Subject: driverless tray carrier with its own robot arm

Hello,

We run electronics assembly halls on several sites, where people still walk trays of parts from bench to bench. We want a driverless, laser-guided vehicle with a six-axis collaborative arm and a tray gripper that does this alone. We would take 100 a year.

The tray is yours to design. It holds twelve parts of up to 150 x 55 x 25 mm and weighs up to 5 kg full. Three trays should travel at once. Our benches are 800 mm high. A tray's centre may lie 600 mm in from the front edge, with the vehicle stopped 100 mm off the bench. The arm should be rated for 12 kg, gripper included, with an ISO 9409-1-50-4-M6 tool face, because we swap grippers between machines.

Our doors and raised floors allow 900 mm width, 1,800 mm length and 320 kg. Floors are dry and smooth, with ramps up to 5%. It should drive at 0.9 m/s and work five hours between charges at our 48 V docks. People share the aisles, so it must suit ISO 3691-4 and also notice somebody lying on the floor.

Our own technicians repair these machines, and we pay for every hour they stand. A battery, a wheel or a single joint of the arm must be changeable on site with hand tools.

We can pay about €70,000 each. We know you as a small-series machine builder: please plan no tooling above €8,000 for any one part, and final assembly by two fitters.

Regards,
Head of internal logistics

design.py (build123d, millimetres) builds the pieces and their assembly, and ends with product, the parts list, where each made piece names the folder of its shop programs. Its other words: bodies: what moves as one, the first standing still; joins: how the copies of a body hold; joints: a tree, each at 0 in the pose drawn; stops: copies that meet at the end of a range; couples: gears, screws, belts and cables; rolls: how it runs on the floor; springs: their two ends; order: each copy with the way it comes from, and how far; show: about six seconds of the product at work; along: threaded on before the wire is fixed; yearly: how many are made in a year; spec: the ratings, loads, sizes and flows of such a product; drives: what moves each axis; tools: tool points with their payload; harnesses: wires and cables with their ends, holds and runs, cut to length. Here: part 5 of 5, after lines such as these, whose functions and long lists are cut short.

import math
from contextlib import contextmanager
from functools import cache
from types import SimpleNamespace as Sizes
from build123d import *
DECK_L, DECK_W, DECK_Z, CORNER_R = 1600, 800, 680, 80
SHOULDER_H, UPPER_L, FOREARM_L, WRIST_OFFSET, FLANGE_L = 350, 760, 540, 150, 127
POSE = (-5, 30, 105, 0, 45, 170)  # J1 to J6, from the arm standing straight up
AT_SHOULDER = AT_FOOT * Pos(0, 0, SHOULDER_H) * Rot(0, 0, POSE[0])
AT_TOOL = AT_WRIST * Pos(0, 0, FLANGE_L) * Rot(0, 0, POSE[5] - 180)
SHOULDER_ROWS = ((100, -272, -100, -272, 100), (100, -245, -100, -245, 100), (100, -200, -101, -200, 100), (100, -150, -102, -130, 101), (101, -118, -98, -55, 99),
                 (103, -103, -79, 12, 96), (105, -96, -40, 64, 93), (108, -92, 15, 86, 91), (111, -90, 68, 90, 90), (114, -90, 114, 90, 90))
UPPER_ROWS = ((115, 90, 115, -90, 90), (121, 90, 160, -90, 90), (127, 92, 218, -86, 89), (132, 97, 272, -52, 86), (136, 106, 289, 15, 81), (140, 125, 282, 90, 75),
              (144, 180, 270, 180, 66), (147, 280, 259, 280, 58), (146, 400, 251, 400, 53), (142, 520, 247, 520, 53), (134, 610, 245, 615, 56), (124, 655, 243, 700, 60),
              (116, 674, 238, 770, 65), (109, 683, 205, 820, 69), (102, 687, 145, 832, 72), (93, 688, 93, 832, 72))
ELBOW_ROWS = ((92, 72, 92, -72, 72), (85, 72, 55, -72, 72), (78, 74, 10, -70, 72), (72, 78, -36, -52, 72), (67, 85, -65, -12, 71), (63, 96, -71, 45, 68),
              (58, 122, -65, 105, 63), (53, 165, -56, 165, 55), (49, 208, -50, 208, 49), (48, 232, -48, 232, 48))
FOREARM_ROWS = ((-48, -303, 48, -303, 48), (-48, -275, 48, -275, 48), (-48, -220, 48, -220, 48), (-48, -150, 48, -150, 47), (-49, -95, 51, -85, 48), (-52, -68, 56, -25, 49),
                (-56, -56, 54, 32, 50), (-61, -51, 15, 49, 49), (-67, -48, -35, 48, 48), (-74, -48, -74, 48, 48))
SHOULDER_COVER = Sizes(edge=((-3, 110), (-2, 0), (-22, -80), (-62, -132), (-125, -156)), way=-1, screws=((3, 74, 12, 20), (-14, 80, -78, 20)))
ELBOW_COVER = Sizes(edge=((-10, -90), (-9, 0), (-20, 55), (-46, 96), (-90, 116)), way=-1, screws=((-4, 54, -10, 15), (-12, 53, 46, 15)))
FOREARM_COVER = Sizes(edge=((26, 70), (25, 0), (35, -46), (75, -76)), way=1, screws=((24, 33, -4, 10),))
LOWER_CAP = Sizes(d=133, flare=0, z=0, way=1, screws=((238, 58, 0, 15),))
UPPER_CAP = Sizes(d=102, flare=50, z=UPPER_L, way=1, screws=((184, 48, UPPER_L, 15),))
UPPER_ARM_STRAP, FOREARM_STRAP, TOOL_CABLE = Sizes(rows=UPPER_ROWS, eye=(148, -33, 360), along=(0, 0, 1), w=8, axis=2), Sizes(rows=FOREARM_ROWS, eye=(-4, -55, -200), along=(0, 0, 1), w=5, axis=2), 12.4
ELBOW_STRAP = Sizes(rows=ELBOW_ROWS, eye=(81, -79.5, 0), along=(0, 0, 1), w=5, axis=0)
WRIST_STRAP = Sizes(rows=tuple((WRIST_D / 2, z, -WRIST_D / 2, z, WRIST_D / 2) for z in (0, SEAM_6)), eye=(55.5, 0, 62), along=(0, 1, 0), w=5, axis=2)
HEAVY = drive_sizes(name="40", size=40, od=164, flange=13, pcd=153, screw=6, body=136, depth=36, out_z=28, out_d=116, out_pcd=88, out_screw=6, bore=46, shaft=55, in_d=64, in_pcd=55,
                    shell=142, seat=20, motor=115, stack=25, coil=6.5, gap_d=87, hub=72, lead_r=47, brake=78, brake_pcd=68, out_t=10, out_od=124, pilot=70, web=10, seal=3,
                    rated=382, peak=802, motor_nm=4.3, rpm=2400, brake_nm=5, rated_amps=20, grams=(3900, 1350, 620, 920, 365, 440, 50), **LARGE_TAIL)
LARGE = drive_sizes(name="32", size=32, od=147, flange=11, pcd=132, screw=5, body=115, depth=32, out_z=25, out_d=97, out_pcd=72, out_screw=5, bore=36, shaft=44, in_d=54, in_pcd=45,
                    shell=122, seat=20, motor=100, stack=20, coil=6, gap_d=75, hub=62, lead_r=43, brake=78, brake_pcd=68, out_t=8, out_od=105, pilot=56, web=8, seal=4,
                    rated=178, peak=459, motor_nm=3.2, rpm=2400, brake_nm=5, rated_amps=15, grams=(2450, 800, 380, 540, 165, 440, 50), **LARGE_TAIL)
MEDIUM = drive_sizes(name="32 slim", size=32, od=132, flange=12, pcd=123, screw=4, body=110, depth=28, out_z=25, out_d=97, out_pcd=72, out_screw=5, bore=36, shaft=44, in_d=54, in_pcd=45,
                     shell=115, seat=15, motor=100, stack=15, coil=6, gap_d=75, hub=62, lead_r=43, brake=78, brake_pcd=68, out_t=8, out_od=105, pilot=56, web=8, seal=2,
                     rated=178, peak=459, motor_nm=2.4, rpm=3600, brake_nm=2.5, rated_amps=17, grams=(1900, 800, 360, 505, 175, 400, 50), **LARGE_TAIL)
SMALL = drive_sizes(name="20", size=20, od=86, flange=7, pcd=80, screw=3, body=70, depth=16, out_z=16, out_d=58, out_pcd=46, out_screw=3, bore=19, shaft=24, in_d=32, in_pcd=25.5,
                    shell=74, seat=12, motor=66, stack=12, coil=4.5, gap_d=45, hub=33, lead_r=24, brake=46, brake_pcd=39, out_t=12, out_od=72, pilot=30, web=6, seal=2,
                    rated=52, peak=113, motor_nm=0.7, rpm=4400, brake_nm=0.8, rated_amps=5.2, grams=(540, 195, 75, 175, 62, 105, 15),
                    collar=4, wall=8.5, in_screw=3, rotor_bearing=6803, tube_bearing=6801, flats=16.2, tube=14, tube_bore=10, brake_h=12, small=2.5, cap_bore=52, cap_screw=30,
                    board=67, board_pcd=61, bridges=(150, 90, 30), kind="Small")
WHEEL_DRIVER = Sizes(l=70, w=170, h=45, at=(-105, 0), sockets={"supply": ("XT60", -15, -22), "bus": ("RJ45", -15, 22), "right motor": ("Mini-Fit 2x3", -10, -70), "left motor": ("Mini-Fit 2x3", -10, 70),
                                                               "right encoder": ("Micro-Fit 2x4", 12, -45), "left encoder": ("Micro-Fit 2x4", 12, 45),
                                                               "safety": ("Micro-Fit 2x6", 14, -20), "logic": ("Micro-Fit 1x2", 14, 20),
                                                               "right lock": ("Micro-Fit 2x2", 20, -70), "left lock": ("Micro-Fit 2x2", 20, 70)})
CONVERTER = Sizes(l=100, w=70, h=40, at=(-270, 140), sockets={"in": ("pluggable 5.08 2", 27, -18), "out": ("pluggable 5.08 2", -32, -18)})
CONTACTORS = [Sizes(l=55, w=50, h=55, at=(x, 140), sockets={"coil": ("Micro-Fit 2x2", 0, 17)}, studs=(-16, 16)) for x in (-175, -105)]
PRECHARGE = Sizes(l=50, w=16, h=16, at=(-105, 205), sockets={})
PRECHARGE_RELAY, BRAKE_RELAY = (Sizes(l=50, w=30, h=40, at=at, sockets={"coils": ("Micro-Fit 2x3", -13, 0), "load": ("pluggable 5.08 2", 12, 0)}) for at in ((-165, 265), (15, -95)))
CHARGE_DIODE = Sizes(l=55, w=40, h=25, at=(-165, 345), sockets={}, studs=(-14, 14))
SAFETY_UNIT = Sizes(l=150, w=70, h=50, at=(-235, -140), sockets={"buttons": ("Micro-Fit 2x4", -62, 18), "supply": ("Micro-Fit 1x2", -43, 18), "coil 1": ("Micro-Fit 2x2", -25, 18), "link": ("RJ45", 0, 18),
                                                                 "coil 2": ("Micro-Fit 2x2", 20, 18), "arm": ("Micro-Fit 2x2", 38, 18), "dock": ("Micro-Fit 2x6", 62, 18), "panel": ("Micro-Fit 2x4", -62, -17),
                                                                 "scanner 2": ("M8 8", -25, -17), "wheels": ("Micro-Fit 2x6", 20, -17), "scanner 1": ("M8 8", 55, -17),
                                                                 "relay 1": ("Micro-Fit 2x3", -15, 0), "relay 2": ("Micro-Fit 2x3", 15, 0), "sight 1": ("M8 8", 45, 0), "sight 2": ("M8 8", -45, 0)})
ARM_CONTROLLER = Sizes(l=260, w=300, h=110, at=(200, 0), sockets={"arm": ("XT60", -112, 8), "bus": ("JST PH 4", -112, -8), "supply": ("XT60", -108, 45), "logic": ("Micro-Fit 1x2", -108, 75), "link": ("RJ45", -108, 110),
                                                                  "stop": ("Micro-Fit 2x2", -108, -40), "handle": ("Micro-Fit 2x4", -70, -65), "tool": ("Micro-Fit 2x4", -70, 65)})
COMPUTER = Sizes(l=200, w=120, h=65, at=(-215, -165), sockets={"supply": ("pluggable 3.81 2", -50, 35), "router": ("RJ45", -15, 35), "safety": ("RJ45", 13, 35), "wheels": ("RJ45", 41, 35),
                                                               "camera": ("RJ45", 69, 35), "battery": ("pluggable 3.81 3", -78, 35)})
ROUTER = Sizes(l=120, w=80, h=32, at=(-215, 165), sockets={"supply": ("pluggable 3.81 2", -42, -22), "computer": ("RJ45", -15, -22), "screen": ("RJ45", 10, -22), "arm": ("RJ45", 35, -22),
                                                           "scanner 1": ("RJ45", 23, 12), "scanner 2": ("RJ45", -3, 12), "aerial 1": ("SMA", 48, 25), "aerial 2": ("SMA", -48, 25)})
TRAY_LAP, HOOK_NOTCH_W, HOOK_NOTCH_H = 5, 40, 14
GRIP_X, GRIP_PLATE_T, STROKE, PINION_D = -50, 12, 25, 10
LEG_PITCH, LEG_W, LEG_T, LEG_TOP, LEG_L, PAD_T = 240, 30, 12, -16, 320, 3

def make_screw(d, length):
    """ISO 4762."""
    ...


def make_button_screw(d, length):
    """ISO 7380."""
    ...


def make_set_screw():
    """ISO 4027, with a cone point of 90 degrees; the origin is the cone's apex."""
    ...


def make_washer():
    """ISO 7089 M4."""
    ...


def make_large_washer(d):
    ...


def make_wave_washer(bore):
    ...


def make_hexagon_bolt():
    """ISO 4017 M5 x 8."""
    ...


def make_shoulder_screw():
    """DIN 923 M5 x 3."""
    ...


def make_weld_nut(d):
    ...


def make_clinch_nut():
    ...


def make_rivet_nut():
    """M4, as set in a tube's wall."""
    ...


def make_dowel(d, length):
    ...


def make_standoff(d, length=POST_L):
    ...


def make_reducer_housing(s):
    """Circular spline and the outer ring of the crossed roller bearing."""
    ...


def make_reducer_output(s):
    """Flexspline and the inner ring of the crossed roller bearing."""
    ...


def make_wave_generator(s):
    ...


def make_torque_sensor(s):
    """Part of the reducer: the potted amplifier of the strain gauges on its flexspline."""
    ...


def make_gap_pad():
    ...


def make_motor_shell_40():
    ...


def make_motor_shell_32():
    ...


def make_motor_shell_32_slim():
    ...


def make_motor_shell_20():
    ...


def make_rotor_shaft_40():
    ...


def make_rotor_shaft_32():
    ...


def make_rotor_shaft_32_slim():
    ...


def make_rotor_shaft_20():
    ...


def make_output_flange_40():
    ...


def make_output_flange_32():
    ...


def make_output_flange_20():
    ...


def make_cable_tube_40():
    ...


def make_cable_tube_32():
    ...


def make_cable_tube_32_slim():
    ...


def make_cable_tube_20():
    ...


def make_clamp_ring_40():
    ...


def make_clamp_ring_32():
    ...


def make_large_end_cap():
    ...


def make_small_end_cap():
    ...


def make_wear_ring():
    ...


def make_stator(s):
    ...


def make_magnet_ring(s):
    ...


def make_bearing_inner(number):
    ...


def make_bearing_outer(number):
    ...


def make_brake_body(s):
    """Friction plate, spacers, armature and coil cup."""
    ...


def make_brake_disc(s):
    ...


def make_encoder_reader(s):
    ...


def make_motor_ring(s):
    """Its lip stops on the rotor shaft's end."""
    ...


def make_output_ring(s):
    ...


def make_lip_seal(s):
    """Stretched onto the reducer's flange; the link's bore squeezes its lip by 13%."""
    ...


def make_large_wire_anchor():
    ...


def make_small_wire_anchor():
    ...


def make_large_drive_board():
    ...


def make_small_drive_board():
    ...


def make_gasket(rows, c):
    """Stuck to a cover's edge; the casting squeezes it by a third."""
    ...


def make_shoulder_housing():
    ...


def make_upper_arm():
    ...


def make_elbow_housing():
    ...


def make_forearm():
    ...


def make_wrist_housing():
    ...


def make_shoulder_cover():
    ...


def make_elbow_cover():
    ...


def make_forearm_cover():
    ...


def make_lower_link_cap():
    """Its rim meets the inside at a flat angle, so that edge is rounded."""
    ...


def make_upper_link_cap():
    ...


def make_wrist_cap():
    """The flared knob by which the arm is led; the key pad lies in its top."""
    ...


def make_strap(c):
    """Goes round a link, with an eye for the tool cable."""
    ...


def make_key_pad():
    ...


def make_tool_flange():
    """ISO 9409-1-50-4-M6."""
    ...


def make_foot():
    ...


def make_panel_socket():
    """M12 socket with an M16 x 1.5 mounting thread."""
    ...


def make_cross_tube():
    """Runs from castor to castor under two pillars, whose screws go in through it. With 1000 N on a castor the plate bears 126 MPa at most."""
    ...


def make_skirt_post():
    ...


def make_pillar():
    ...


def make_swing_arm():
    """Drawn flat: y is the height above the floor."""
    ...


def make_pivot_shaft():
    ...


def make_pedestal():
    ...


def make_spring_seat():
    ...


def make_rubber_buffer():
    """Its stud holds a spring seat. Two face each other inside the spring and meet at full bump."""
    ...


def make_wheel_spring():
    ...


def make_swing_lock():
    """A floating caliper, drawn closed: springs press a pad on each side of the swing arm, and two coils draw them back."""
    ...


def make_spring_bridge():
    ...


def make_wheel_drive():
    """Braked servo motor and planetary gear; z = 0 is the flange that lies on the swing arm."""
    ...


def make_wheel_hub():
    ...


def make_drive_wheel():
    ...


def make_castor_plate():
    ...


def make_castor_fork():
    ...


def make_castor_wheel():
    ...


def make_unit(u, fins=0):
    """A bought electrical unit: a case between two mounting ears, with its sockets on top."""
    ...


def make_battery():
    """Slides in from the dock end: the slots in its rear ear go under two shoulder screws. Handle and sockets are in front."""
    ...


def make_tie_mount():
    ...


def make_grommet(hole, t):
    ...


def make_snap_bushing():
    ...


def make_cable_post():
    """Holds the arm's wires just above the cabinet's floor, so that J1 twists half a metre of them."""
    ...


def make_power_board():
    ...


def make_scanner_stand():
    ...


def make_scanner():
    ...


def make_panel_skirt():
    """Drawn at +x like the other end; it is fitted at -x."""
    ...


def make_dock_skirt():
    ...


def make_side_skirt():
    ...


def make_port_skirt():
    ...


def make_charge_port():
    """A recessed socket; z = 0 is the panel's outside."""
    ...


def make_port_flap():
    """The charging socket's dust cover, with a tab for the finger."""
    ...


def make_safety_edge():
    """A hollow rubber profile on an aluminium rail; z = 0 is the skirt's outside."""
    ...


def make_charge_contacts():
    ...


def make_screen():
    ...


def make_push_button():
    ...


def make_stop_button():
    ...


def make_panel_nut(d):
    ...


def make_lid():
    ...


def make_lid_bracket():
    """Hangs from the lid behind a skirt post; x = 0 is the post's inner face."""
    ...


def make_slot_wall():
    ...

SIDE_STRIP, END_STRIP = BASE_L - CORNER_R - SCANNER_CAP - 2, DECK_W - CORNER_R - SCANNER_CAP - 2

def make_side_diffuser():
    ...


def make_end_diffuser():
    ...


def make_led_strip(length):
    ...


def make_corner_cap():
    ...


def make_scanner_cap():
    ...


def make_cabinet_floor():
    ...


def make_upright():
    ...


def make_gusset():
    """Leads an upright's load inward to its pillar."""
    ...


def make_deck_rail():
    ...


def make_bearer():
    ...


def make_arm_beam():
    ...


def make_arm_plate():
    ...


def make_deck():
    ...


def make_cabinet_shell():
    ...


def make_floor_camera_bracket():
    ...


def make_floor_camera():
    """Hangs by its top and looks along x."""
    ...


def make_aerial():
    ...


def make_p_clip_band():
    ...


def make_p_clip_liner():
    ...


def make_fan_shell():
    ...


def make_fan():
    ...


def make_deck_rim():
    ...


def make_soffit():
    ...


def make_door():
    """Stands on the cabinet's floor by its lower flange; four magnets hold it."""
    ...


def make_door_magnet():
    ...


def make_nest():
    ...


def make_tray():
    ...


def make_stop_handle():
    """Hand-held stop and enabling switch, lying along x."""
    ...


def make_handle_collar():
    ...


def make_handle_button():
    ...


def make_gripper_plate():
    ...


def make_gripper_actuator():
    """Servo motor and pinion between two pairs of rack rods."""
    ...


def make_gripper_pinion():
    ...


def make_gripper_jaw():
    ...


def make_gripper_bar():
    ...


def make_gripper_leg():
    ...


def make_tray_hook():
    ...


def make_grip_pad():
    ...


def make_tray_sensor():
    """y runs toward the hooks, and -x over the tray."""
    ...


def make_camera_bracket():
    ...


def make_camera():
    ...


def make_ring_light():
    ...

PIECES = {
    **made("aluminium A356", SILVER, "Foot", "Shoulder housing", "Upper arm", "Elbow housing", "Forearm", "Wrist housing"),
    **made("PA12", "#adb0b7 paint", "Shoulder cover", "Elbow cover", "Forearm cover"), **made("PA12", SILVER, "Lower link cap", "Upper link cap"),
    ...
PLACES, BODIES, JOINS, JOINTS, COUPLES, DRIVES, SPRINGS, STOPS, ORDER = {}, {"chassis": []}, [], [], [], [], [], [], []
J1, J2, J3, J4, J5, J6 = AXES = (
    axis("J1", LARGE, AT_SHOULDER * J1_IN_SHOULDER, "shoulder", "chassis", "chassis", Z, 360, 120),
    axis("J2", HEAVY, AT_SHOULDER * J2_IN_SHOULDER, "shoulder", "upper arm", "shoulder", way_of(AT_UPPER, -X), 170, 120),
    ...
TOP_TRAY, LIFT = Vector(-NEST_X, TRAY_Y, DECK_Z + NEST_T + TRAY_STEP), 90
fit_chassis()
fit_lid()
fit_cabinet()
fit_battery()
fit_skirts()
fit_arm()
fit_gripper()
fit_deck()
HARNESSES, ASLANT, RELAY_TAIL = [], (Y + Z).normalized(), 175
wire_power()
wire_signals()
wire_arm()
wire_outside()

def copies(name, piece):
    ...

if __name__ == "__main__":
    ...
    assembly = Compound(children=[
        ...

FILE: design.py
        *copies("Cross tube", make_cross_tube()),  # Cross tube
        *copies("Skirt post", make_skirt_post()),  # Skirt post
        *copies("Weld nut M8", make_weld_nut(8)),  # Weld nut M8
        *copies("Weld nut M6", make_weld_nut(6)),  # Weld nut M6
        *copies("Castor plate", make_castor_plate()),  # Castor plate
        *copies("Castor fork", make_castor_fork()),  # Castor fork
        *copies("Castor wheel", make_castor_wheel()),  # Castor wheel
        *copies("Button screw M8x16", make_button_screw(8, 16)),  # Button screw M8x16
        *copies("Swing arm", make_swing_arm()),  # Swing arm
        *copies("Pivot shaft", make_pivot_shaft()),  # Pivot shaft
        *copies("Wheel drive", make_wheel_drive()),  # Wheel drive
        *copies("Wheel hub", make_wheel_hub()),  # Wheel hub
        *copies("Screw M6x20", make_screw(6, 20)),  # Screw M6x20
        *copies("Drive wheel", make_drive_wheel()),  # Drive wheel
        *copies("Screw M6x16", make_screw(6, 16)),  # Screw M6x16
        *copies("Pedestal", make_pedestal()),  # Pedestal
        *copies("Swing lock", make_swing_lock()),  # Swing lock
        *copies("Screw M8x20", make_screw(8, 20)),  # Screw M8x20
        *copies("Spring seat", make_spring_seat()),  # Spring seat
        *copies("Rubber buffer", make_rubber_buffer()),  # Rubber buffer
        *copies("Wheel spring", make_wheel_spring()),  # Wheel spring
        *copies("Spring bridge", make_spring_bridge()),  # Spring bridge
        *copies("Pillar", make_pillar()),  # Pillar
        *copies("Screw M10x20", make_screw(10, 20)),  # Screw M10x20
        *copies("Wheel driver", make_unit(WHEEL_DRIVER, fins=17)),  # Wheel driver
        *copies("Screw M5x8", make_screw(5, 8)),  # Screw M5x8
        *copies("Converter", make_unit(CONVERTER, fins=7)),  # Converter
        *copies("Contactor", make_unit(CONTACTORS[0])),  # Contactor
        *copies("Precharge resistor", make_unit(PRECHARGE)),  # Precharge resistor
        *copies("Charge diode", make_unit(CHARGE_DIODE)),  # Charge diode
        *copies("Safety unit", make_unit(SAFETY_UNIT)),  # Safety unit
        *copies("Safety relay", make_unit(BRAKE_RELAY)),  # Safety relay
        *copies("Shoulder screw", make_shoulder_screw()),  # Shoulder screw
        *copies("Tie mount", make_tie_mount()),  # Tie mount
        *copies("Grommet 32x5", make_grommet(32, 5)),  # Grommet 32x5
        *copies("Standoff M3x10", make_standoff(3)),  # Standoff M3x10
        *copies("Power board", make_power_board()),  # Power board
        *copies("Screw M3x6", make_screw(3, 6)),  # Screw M3x6
        *copies("Scanner stand", make_scanner_stand()),  # Scanner stand
        *copies("Scanner", make_scanner()),  # Scanner
        *copies("Screw M5x10", make_screw(5, 10)),  # Screw M5x10
        *copies("Washer", make_washer()),  # Washer
        *copies("Button screw M4x8", make_button_screw(4, 8)),  # Button screw M4x8
        *copies("Lid", make_lid()),  # Lid
        *copies("Slot wall", make_slot_wall()),  # Slot wall
        *copies("Lid bracket", make_lid_bracket()),  # Lid bracket
        *copies("Clinch nut", make_clinch_nut()),  # Clinch nut
        *copies("Grommet 115x1.5", make_grommet(115, 1.5)),  # Grommet 115x1.5
        *copies("Snap bushing", make_snap_bushing()),  # Snap bushing
        *copies("Side LED strip", make_led_strip(SIDE_STRIP)),  # Side LED strip
        *copies("Side diffuser", make_side_diffuser()),  # Side diffuser
        *copies("End LED strip", make_led_strip(END_STRIP)),  # End LED strip
        *copies("End diffuser", make_end_diffuser()),  # End diffuser
        *copies("Corner cap", make_corner_cap()),  # Corner cap
        *copies("Scanner cap", make_scanner_cap()),  # Scanner cap
        *copies("Large washer M5", make_large_washer(5)),  # Large washer M5
        *copies("Button screw M5x12", make_button_screw(5, 12)),  # Button screw M5x12
        *copies("Cabinet floor", make_cabinet_floor()),  # Cabinet floor
        *copies("Upright", make_upright()),  # Upright
        *copies("Deck rail", make_deck_rail()),  # Deck rail
        *copies("Bearer", make_bearer()),  # Bearer
        *copies("Arm beam", make_arm_beam()),  # Arm beam
        *copies("Arm plate", make_arm_plate()),  # Arm plate
        *copies("Gusset", make_gusset()),  # Gusset
        *copies("Rivet nut", make_rivet_nut()),  # Rivet nut
        *copies("Grommet 115x3", make_grommet(115, 3)),  # Grommet 115x3
        *copies("Door magnet", make_door_magnet()),  # Door magnet
        *copies("Arm controller", make_unit(ARM_CONTROLLER, fins=30)),  # Arm controller
        *copies("Computer", make_unit(COMPUTER, fins=12)),  # Computer
        *copies("Router", make_unit(ROUTER)),  # Router
        *copies("Cable post", make_cable_post()),  # Cable post
        *copies("Deck", make_deck()),  # Deck
        *copies("Large washer M6", make_large_washer(6)),  # Large washer M6
        *copies("Screw M6x10", make_screw(6, 10)),  # Screw M6x10
        *copies("Dowel 8x20", make_dowel(8, 20)),  # Dowel 8x20
        *copies("Fan shell", make_fan_shell()),  # Fan shell
        *copies("Soffit", make_soffit()),  # Soffit
        *copies("Deck rim", make_deck_rim()),  # Deck rim
        *copies("Fan", make_fan()),  # Fan
        *copies("Floor camera bracket", make_floor_camera_bracket()),  # Floor camera bracket
        *copies("Floor camera", make_floor_camera()),  # Floor camera
        *copies("Aerial", make_aerial()),  # Aerial
        *copies("Button screw M4x12", make_button_screw(4, 12)),  # Button screw M4x12
        *copies("Cabinet shell", make_cabinet_shell()),  # Cabinet shell
        *copies("Battery", make_battery()),  # Battery
        *copies("Hexagon bolt", make_hexagon_bolt()),  # Hexagon bolt
        *copies("Panel skirt", make_panel_skirt()),  # Panel skirt
        *copies("Screen", make_screen()),  # Screen
        *copies("Push button", make_push_button()),  # Push button
        *copies("Panel nut 16", make_panel_nut(16)),  # Panel nut 16
        *copies("Stop button", make_stop_button()),  # Stop button
        *copies("Panel nut 22", make_panel_nut(22)),  # Panel nut 22
        *copies("Dock skirt", make_dock_skirt()),  # Dock skirt
        *copies("Charge contacts", make_charge_contacts()),  # Charge contacts
        *copies("Safety edge", make_safety_edge()),  # Safety edge
        *copies("Port skirt", make_port_skirt()),  # Port skirt
        *copies("Charge port", make_charge_port()),  # Charge port
        *copies("Port flap", make_port_flap()),  # Port flap
        *copies("Side skirt", make_side_skirt()),  # Side skirt
        *copies("Shoulder housing", make_shoulder_housing()),  # Shoulder housing
        *copies("Dowel 5x20", make_dowel(5, 20)),  # Dowel 5x20
        *copies("Motor shell 32", make_motor_shell_32()),  # Motor shell 32
        *copies("Wave washer 37", make_wave_washer(37)),  # Wave washer 37
        *copies("Bearing outer 6805", make_bearing_outer(6805)),  # Bearing outer 6805
        *copies("Bearing inner 6805", make_bearing_inner(6805)),  # Bearing inner 6805
        *copies("Stator 32", make_stator(LARGE)),  # Stator 32
        *copies("Reducer housing 32", make_reducer_housing(LARGE)),  # Reducer housing 32
        *copies("Reducer output 32", make_reducer_output(LARGE)),  # Reducer output 32
        *copies("Wave generator 32", make_wave_generator(LARGE)),  # Wave generator 32
        *copies("Torque sensor 32", make_torque_sensor(LARGE)),  # Torque sensor 32
        *copies("Rotor shaft 32", make_rotor_shaft_32()),  # Rotor shaft 32
        *copies("Screw M4x30", make_screw(4, 30)),  # Screw M4x30
        *copies("Magnet ring 32", make_magnet_ring(LARGE)),  # Magnet ring 32

        *copies("Brake body 32", make_brake_body(LARGE)),  # Brake body 32
        *copies("Brake disc 32", make_brake_disc(LARGE)),  # Brake disc 32
        *copies("Screw M3x25", make_screw(3, 25)),  # Screw M3x25
        *copies("Encoder ring 25", make_motor_ring(LARGE)),  # Encoder ring 25
        *copies("Encoder reader 68", make_encoder_reader(LARGE)),  # Encoder reader 68
        *copies("Screw M3x10", make_screw(3, 10)),  # Screw M3x10
        *copies("Output flange 32", make_output_flange_32()),  # Output flange 32
        *copies("Cable tube 32", make_cable_tube_32()),  # Cable tube 32
        *copies("Encoder ring 19", make_output_ring(LARGE)),  # Encoder ring 19
        *copies("Large end cap", make_large_end_cap()),  # Large end cap
        *copies("Bearing outer 6803", make_bearing_outer(6803)),  # Bearing outer 6803
        *copies("Bearing inner 6803", make_bearing_inner(6803)),  # Bearing inner 6803
        *copies("Screw M3x35", make_screw(3, 35)),  # Screw M3x35
        *copies("Gap pad", make_gap_pad()),  # Gap pad
        *copies("Large drive board", make_large_drive_board()),  # Large drive board
        *copies("Large wire anchor", make_large_wire_anchor()),  # Large wire anchor
        *copies("Screw M5x25", make_screw(5, 25)),  # Screw M5x25
        *copies("Lip seal 32", make_lip_seal(LARGE)),  # Lip seal 32
        *copies("Dowel 6x24", make_dowel(6, 24)),  # Dowel 6x24
        *copies("Motor shell 40", make_motor_shell_40()),  # Motor shell 40
        *copies("Stator 40", make_stator(HEAVY)),  # Stator 40
        *copies("Reducer housing 40", make_reducer_housing(HEAVY)),  # Reducer housing 40
        *copies("Reducer output 40", make_reducer_output(HEAVY)),  # Reducer output 40
        *copies("Wave generator 40", make_wave_generator(HEAVY)),  # Wave generator 40
        *copies("Torque sensor 40", make_torque_sensor(HEAVY)),  # Torque sensor 40
        *copies("Rotor shaft 40", make_rotor_shaft_40()),  # Rotor shaft 40
        *copies("Screw M4x35", make_screw(4, 35)),  # Screw M4x35
        *copies("Magnet ring 40", make_magnet_ring(HEAVY)),  # Magnet ring 40
        *copies("Brake body 40", make_brake_body(HEAVY)),  # Brake body 40
        *copies("Brake disc 40", make_brake_disc(HEAVY)),  # Brake disc 40
        *copies("Output flange 40", make_output_flange_40()),  # Output flange 40
        *copies("Cable tube 40", make_cable_tube_40()),  # Cable tube 40
        *copies("Screw M6x30", make_screw(6, 30)),  # Screw M6x30
        *copies("Lip seal 40", make_lip_seal(HEAVY)),  # Lip seal 40
        *copies("Foot", make_foot()),  # Foot
        *copies("Clamp ring 32", make_clamp_ring_32()),  # Clamp ring 32
        *copies("Screw M5x30", make_screw(5, 30)),  # Screw M5x30
        *copies("Panel socket", make_panel_socket()),  # Panel socket
        *copies("Screw M10x45", make_screw(10, 45)),  # Screw M10x45
        *copies("Upper arm", make_upper_arm()),  # Upper arm
        *copies("Clamp ring 40", make_clamp_ring_40()),  # Clamp ring 40
        *copies("Screw M6x35", make_screw(6, 35)),  # Screw M6x35
        *copies("Elbow housing", make_elbow_housing()),  # Elbow housing
        *copies("Dowel 4x16", make_dowel(4, 16)),  # Dowel 4x16
        *copies("Motor shell 32 slim", make_motor_shell_32_slim()),  # Motor shell 32 slim
        *copies("Stator 32 slim", make_stator(MEDIUM)),  # Stator 32 slim
        *copies("Reducer housing 32 slim", make_reducer_housing(MEDIUM)),  # Reducer housing 32 slim
        *copies("Reducer output 32 slim", make_reducer_output(MEDIUM)),  # Reducer output 32 slim
        *copies("Wave generator 32 slim", make_wave_generator(MEDIUM)),  # Wave generator 32 slim
        *copies("Torque sensor 32 slim", make_torque_sensor(MEDIUM)),  # Torque sensor 32 slim
        *copies("Rotor shaft 32 slim", make_rotor_shaft_32_slim()),  # Rotor shaft 32 slim
        *copies("Screw M4x25", make_screw(4, 25)),  # Screw M4x25
        *copies("Magnet ring 32 slim", make_magnet_ring(MEDIUM)),  # Magnet ring 32 slim
        *copies("Brake body 32 slim", make_brake_body(MEDIUM)),  # Brake body 32 slim
        *copies("Brake disc 32 slim", make_brake_disc(MEDIUM)),  # Brake disc 32 slim
        *copies("Cable tube 32 slim", make_cable_tube_32_slim()),  # Cable tube 32 slim
        *copies("Lip seal 32 slim", make_lip_seal(MEDIUM)),  # Lip seal 32 slim
        *copies("Dowel 3x12", make_dowel(3, 12)),  # Dowel 3x12
        *copies("Motor shell 20", make_motor_shell_20()),  # Motor shell 20
        *copies("Wave washer 26", make_wave_washer(26)),  # Wave washer 26
        *copies("Stator 20", make_stator(SMALL)),  # Stator 20
        *copies("Reducer housing 20", make_reducer_housing(SMALL)),  # Reducer housing 20
        *copies("Reducer output 20", make_reducer_output(SMALL)),  # Reducer output 20
        *copies("Wave generator 20", make_wave_generator(SMALL)),  # Wave generator 20
        *copies("Torque sensor 20", make_torque_sensor(SMALL)),  # Torque sensor 20
        *copies("Rotor shaft 20", make_rotor_shaft_20()),  # Rotor shaft 20
        *copies("Screw M3x20", make_screw(3, 20)),  # Screw M3x20
        *copies("Magnet ring 20", make_magnet_ring(SMALL)),  # Magnet ring 20
        *copies("Brake body 20", make_brake_body(SMALL)),  # Brake body 20
        *copies("Brake disc 20", make_brake_disc(SMALL)),  # Brake disc 20
        *copies("Screw M2.5x16", make_screw(2.5, 16)),  # Screw M2.5x16
        *copies("Encoder ring 17", make_motor_ring(SMALL)),  # Encoder ring 17
        *copies("Encoder reader 39", make_encoder_reader(SMALL)),  # Encoder reader 39
        *copies("Screw M2.5x10", make_screw(2.5, 10)),  # Screw M2.5x10
        *copies("Output flange 20", make_output_flange_20()),  # Output flange 20
        *copies("Cable tube 20", make_cable_tube_20()),  # Cable tube 20
        *copies("Screw M3x12", make_screw(3, 12)),  # Screw M3x12
        *copies("Encoder ring 13", make_output_ring(SMALL)),  # Encoder ring 13
        *copies("Small end cap", make_small_end_cap()),  # Small end cap
        *copies("Bearing outer 6801", make_bearing_outer(6801)),  # Bearing outer 6801
        *copies("Bearing inner 6801", make_bearing_inner(6801)),  # Bearing inner 6801
        *copies("Screw M2.5x30", make_screw(2.5, 30)),  # Screw M2.5x30
        *copies("Standoff M2.5x10", make_standoff(2.5)),  # Standoff M2.5x10
        *copies("Small drive board", make_small_drive_board()),  # Small drive board
        *copies("Small wire anchor", make_small_wire_anchor()),  # Small wire anchor
        *copies("Screw M2.5x6", make_screw(2.5, 6)),  # Screw M2.5x6
        *copies("Screw M3x16", make_screw(3, 16)),  # Screw M3x16
        *copies("Wear ring", make_wear_ring()),  # Wear ring
        *copies("Lip seal 20", make_lip_seal(SMALL)),  # Lip seal 20
        *copies("Forearm", make_forearm()),  # Forearm
        *copies("Dowel 5x12", make_dowel(5, 12)),  # Dowel 5x12
        *copies("Set screw", make_set_screw()),  # Set screw
        *copies("Wrist housing", make_wrist_housing()),  # Wrist housing
        *copies("Tool flange", make_tool_flange()),  # Tool flange
        *copies("Dowel 6x12", make_dowel(6, 12)),  # Dowel 6x12
        *copies("Wrist cap", make_wrist_cap()),  # Wrist cap
        *copies("Key pad", make_key_pad()),  # Key pad
        *copies("Shoulder cover", make_shoulder_cover()),  # Shoulder cover
        *copies("Shoulder cover gasket", make_gasket(SHOULDER_ROWS, SHOULDER_COVER)),  # Shoulder cover gasket
        *copies("Lower link cap", make_lower_link_cap()),  # Lower link cap
        *copies("Lower link cap gasket", make_gasket(UPPER_ROWS, LOWER_CAP)),  # Lower link cap gasket
        *copies("Upper link cap", make_upper_link_cap()),  # Upper link cap
        *copies("Upper link cap gasket", make_gasket(UPPER_ROWS, UPPER_CAP)),  # Upper link cap gasket
        *copies("Elbow cover", make_elbow_cover()),  # Elbow cover
        *copies("Elbow cover gasket", make_gasket(ELBOW_ROWS, ELBOW_COVER)),  # Elbow cover gasket
        *copies("Forearm cover", make_forearm_cover()),  # Forearm cover
        *copies("Forearm cover gasket", make_gasket(FOREARM_ROWS, FOREARM_COVER)),  # Forearm cover gasket
        *copies("Upper arm strap", make_strap(UPPER_ARM_STRAP)),  # Upper arm strap
        *copies("Elbow strap", make_strap(ELBOW_STRAP)),  # Elbow strap
        *copies("Forearm strap", make_strap(FOREARM_STRAP)),  # Forearm strap
        *copies("Wrist strap", make_strap(WRIST_STRAP)),  # Wrist strap
        *copies("Gripper plate", make_gripper_plate()),  # Gripper plate
        *copies("Gripper actuator", make_gripper_actuator()),  # Gripper actuator
        *copies("Gripper jaw", make_gripper_jaw()),  # Gripper jaw
        *copies("Gripper pinion", make_gripper_pinion()),  # Gripper pinion
        *copies("Gripper bar", make_gripper_bar()),  # Gripper bar
        *copies("Screw M5x20", make_screw(5, 20)),  # Screw M5x20
        *copies("Gripper leg", make_gripper_leg()),  # Gripper leg
        *copies("Grip pad", make_grip_pad()),  # Grip pad
        *copies("Tray hook", make_tray_hook()),  # Tray hook
        *copies("Tray sensor", make_tray_sensor()),  # Tray sensor
        *copies("P-clip band", make_p_clip_band()),  # P-clip band
        *copies("P-clip liner", make_p_clip_liner()),  # P-clip liner
        *copies("Camera bracket", make_camera_bracket()),  # Camera bracket
        *copies("Camera", make_camera()),  # Camera
        *copies("Ring light", make_ring_light()),  # Ring light
        *copies("Screw M4x10", make_screw(4, 10)),  # Screw M4x10
        *copies("Door", make_door()),  # Door
        *copies("Nest", make_nest()),  # Nest
        *copies("Screw M6x12", make_screw(6, 12)),  # Screw M6x12
        *copies("Tray", make_tray()),  # Tray
        *copies("Stop handle", make_stop_handle()),  # Stop handle
        *copies("Handle collar", make_handle_collar()),  # Handle collar
        *copies("Handle button", make_handle_button()),  # Handle button
    ])


def over_tray(height):
    """The joints' moves that stand the gripper square over the top tray, its hooks this far above the notches' upper edges."""
    wrist = TOP_TRAY + Vector(0, -GRIP_X, HOOK_NOTCH_H + height + LEG_TOP + LEG_L + FLANGE_L) - AT_SHOULDER.position
    out = math.sqrt(wrist.X ** 2 + wrist.Y ** 2 - WRIST_OFFSET ** 2)
    elbow = math.acos((out ** 2 + wrist.Z ** 2 - UPPER_L ** 2 - FOREARM_L ** 2) / (2 * UPPER_L * FOREARM_L))
    shoulder = math.atan2(out, wrist.Z) - math.atan2(FOREARM_L * math.sin(elbow), UPPER_L + FOREARM_L * math.cos(elbow))
    waist = math.atan2(wrist.Y, wrist.X) - math.atan2(out, -WRIST_OFFSET)
    return {j.name: round(math.degrees(a) - drawn, 2) for j, a, drawn in zip(AXES, (waist, shoulder, elbow, 0, math.pi - shoulder - elbow, waist + math.pi / 2), POSE)}


product = {
    "name": "Mobile manipulator with tray gripper",
    "yearly": 100,
    "pieces": PIECES, "bodies": BODIES, "joins": JOINS, "joints": JOINTS, "couples": COUPLES, "drives": DRIVES, "springs": SPRINGS, "stops": STOPS,
    "tools": [{"on": "Tool flange-1", "at": AT_TOOL.position, "payload_kg": 12}],
    "rolls": {"along": [1, 0, 0], "wheels": [["right wheel", "Drive wheel-1"], ["left wheel", "Drive wheel-2"], *([f"castor {n}", f"Castor wheel-{n}"] for n in (1, 2, 3, 4))]},
    "harnesses": HARNESSES,
    "order": ORDER,
    "show": [{"move": {"jaw 1": STROKE, "J1": 35, "J2": -15, "J3": 5, "J4": 15, "J5": 10, "J6": -25}, "seconds": 1},
             {"move": over_tray(LIFT), "seconds": 1},
             {"move": over_tray(-2), "seconds": 0.7},
             {"move": {"jaw 1": 0}, "seconds": 0.5},
             *({"move": {**over_tray(LIFT * k / 3 - 0.5), "tray.slide": LIFT * k / 3}, "seconds": 0.25, "steady": True} for k in (1, 2, 3)),
             {"move": {"J1": 0, "tray.turn": -over_tray(LIFT)["J1"]}, "seconds": 1.4},
             {"move": {"roll": 600}, "seconds": 1.2}],
    "spec": {"grams": 250000, "volts": 48, "run_hours": 5, "size": [DECK_L, None, None], "mates": [["Tool flange-1", "PCD 50"]]},
}
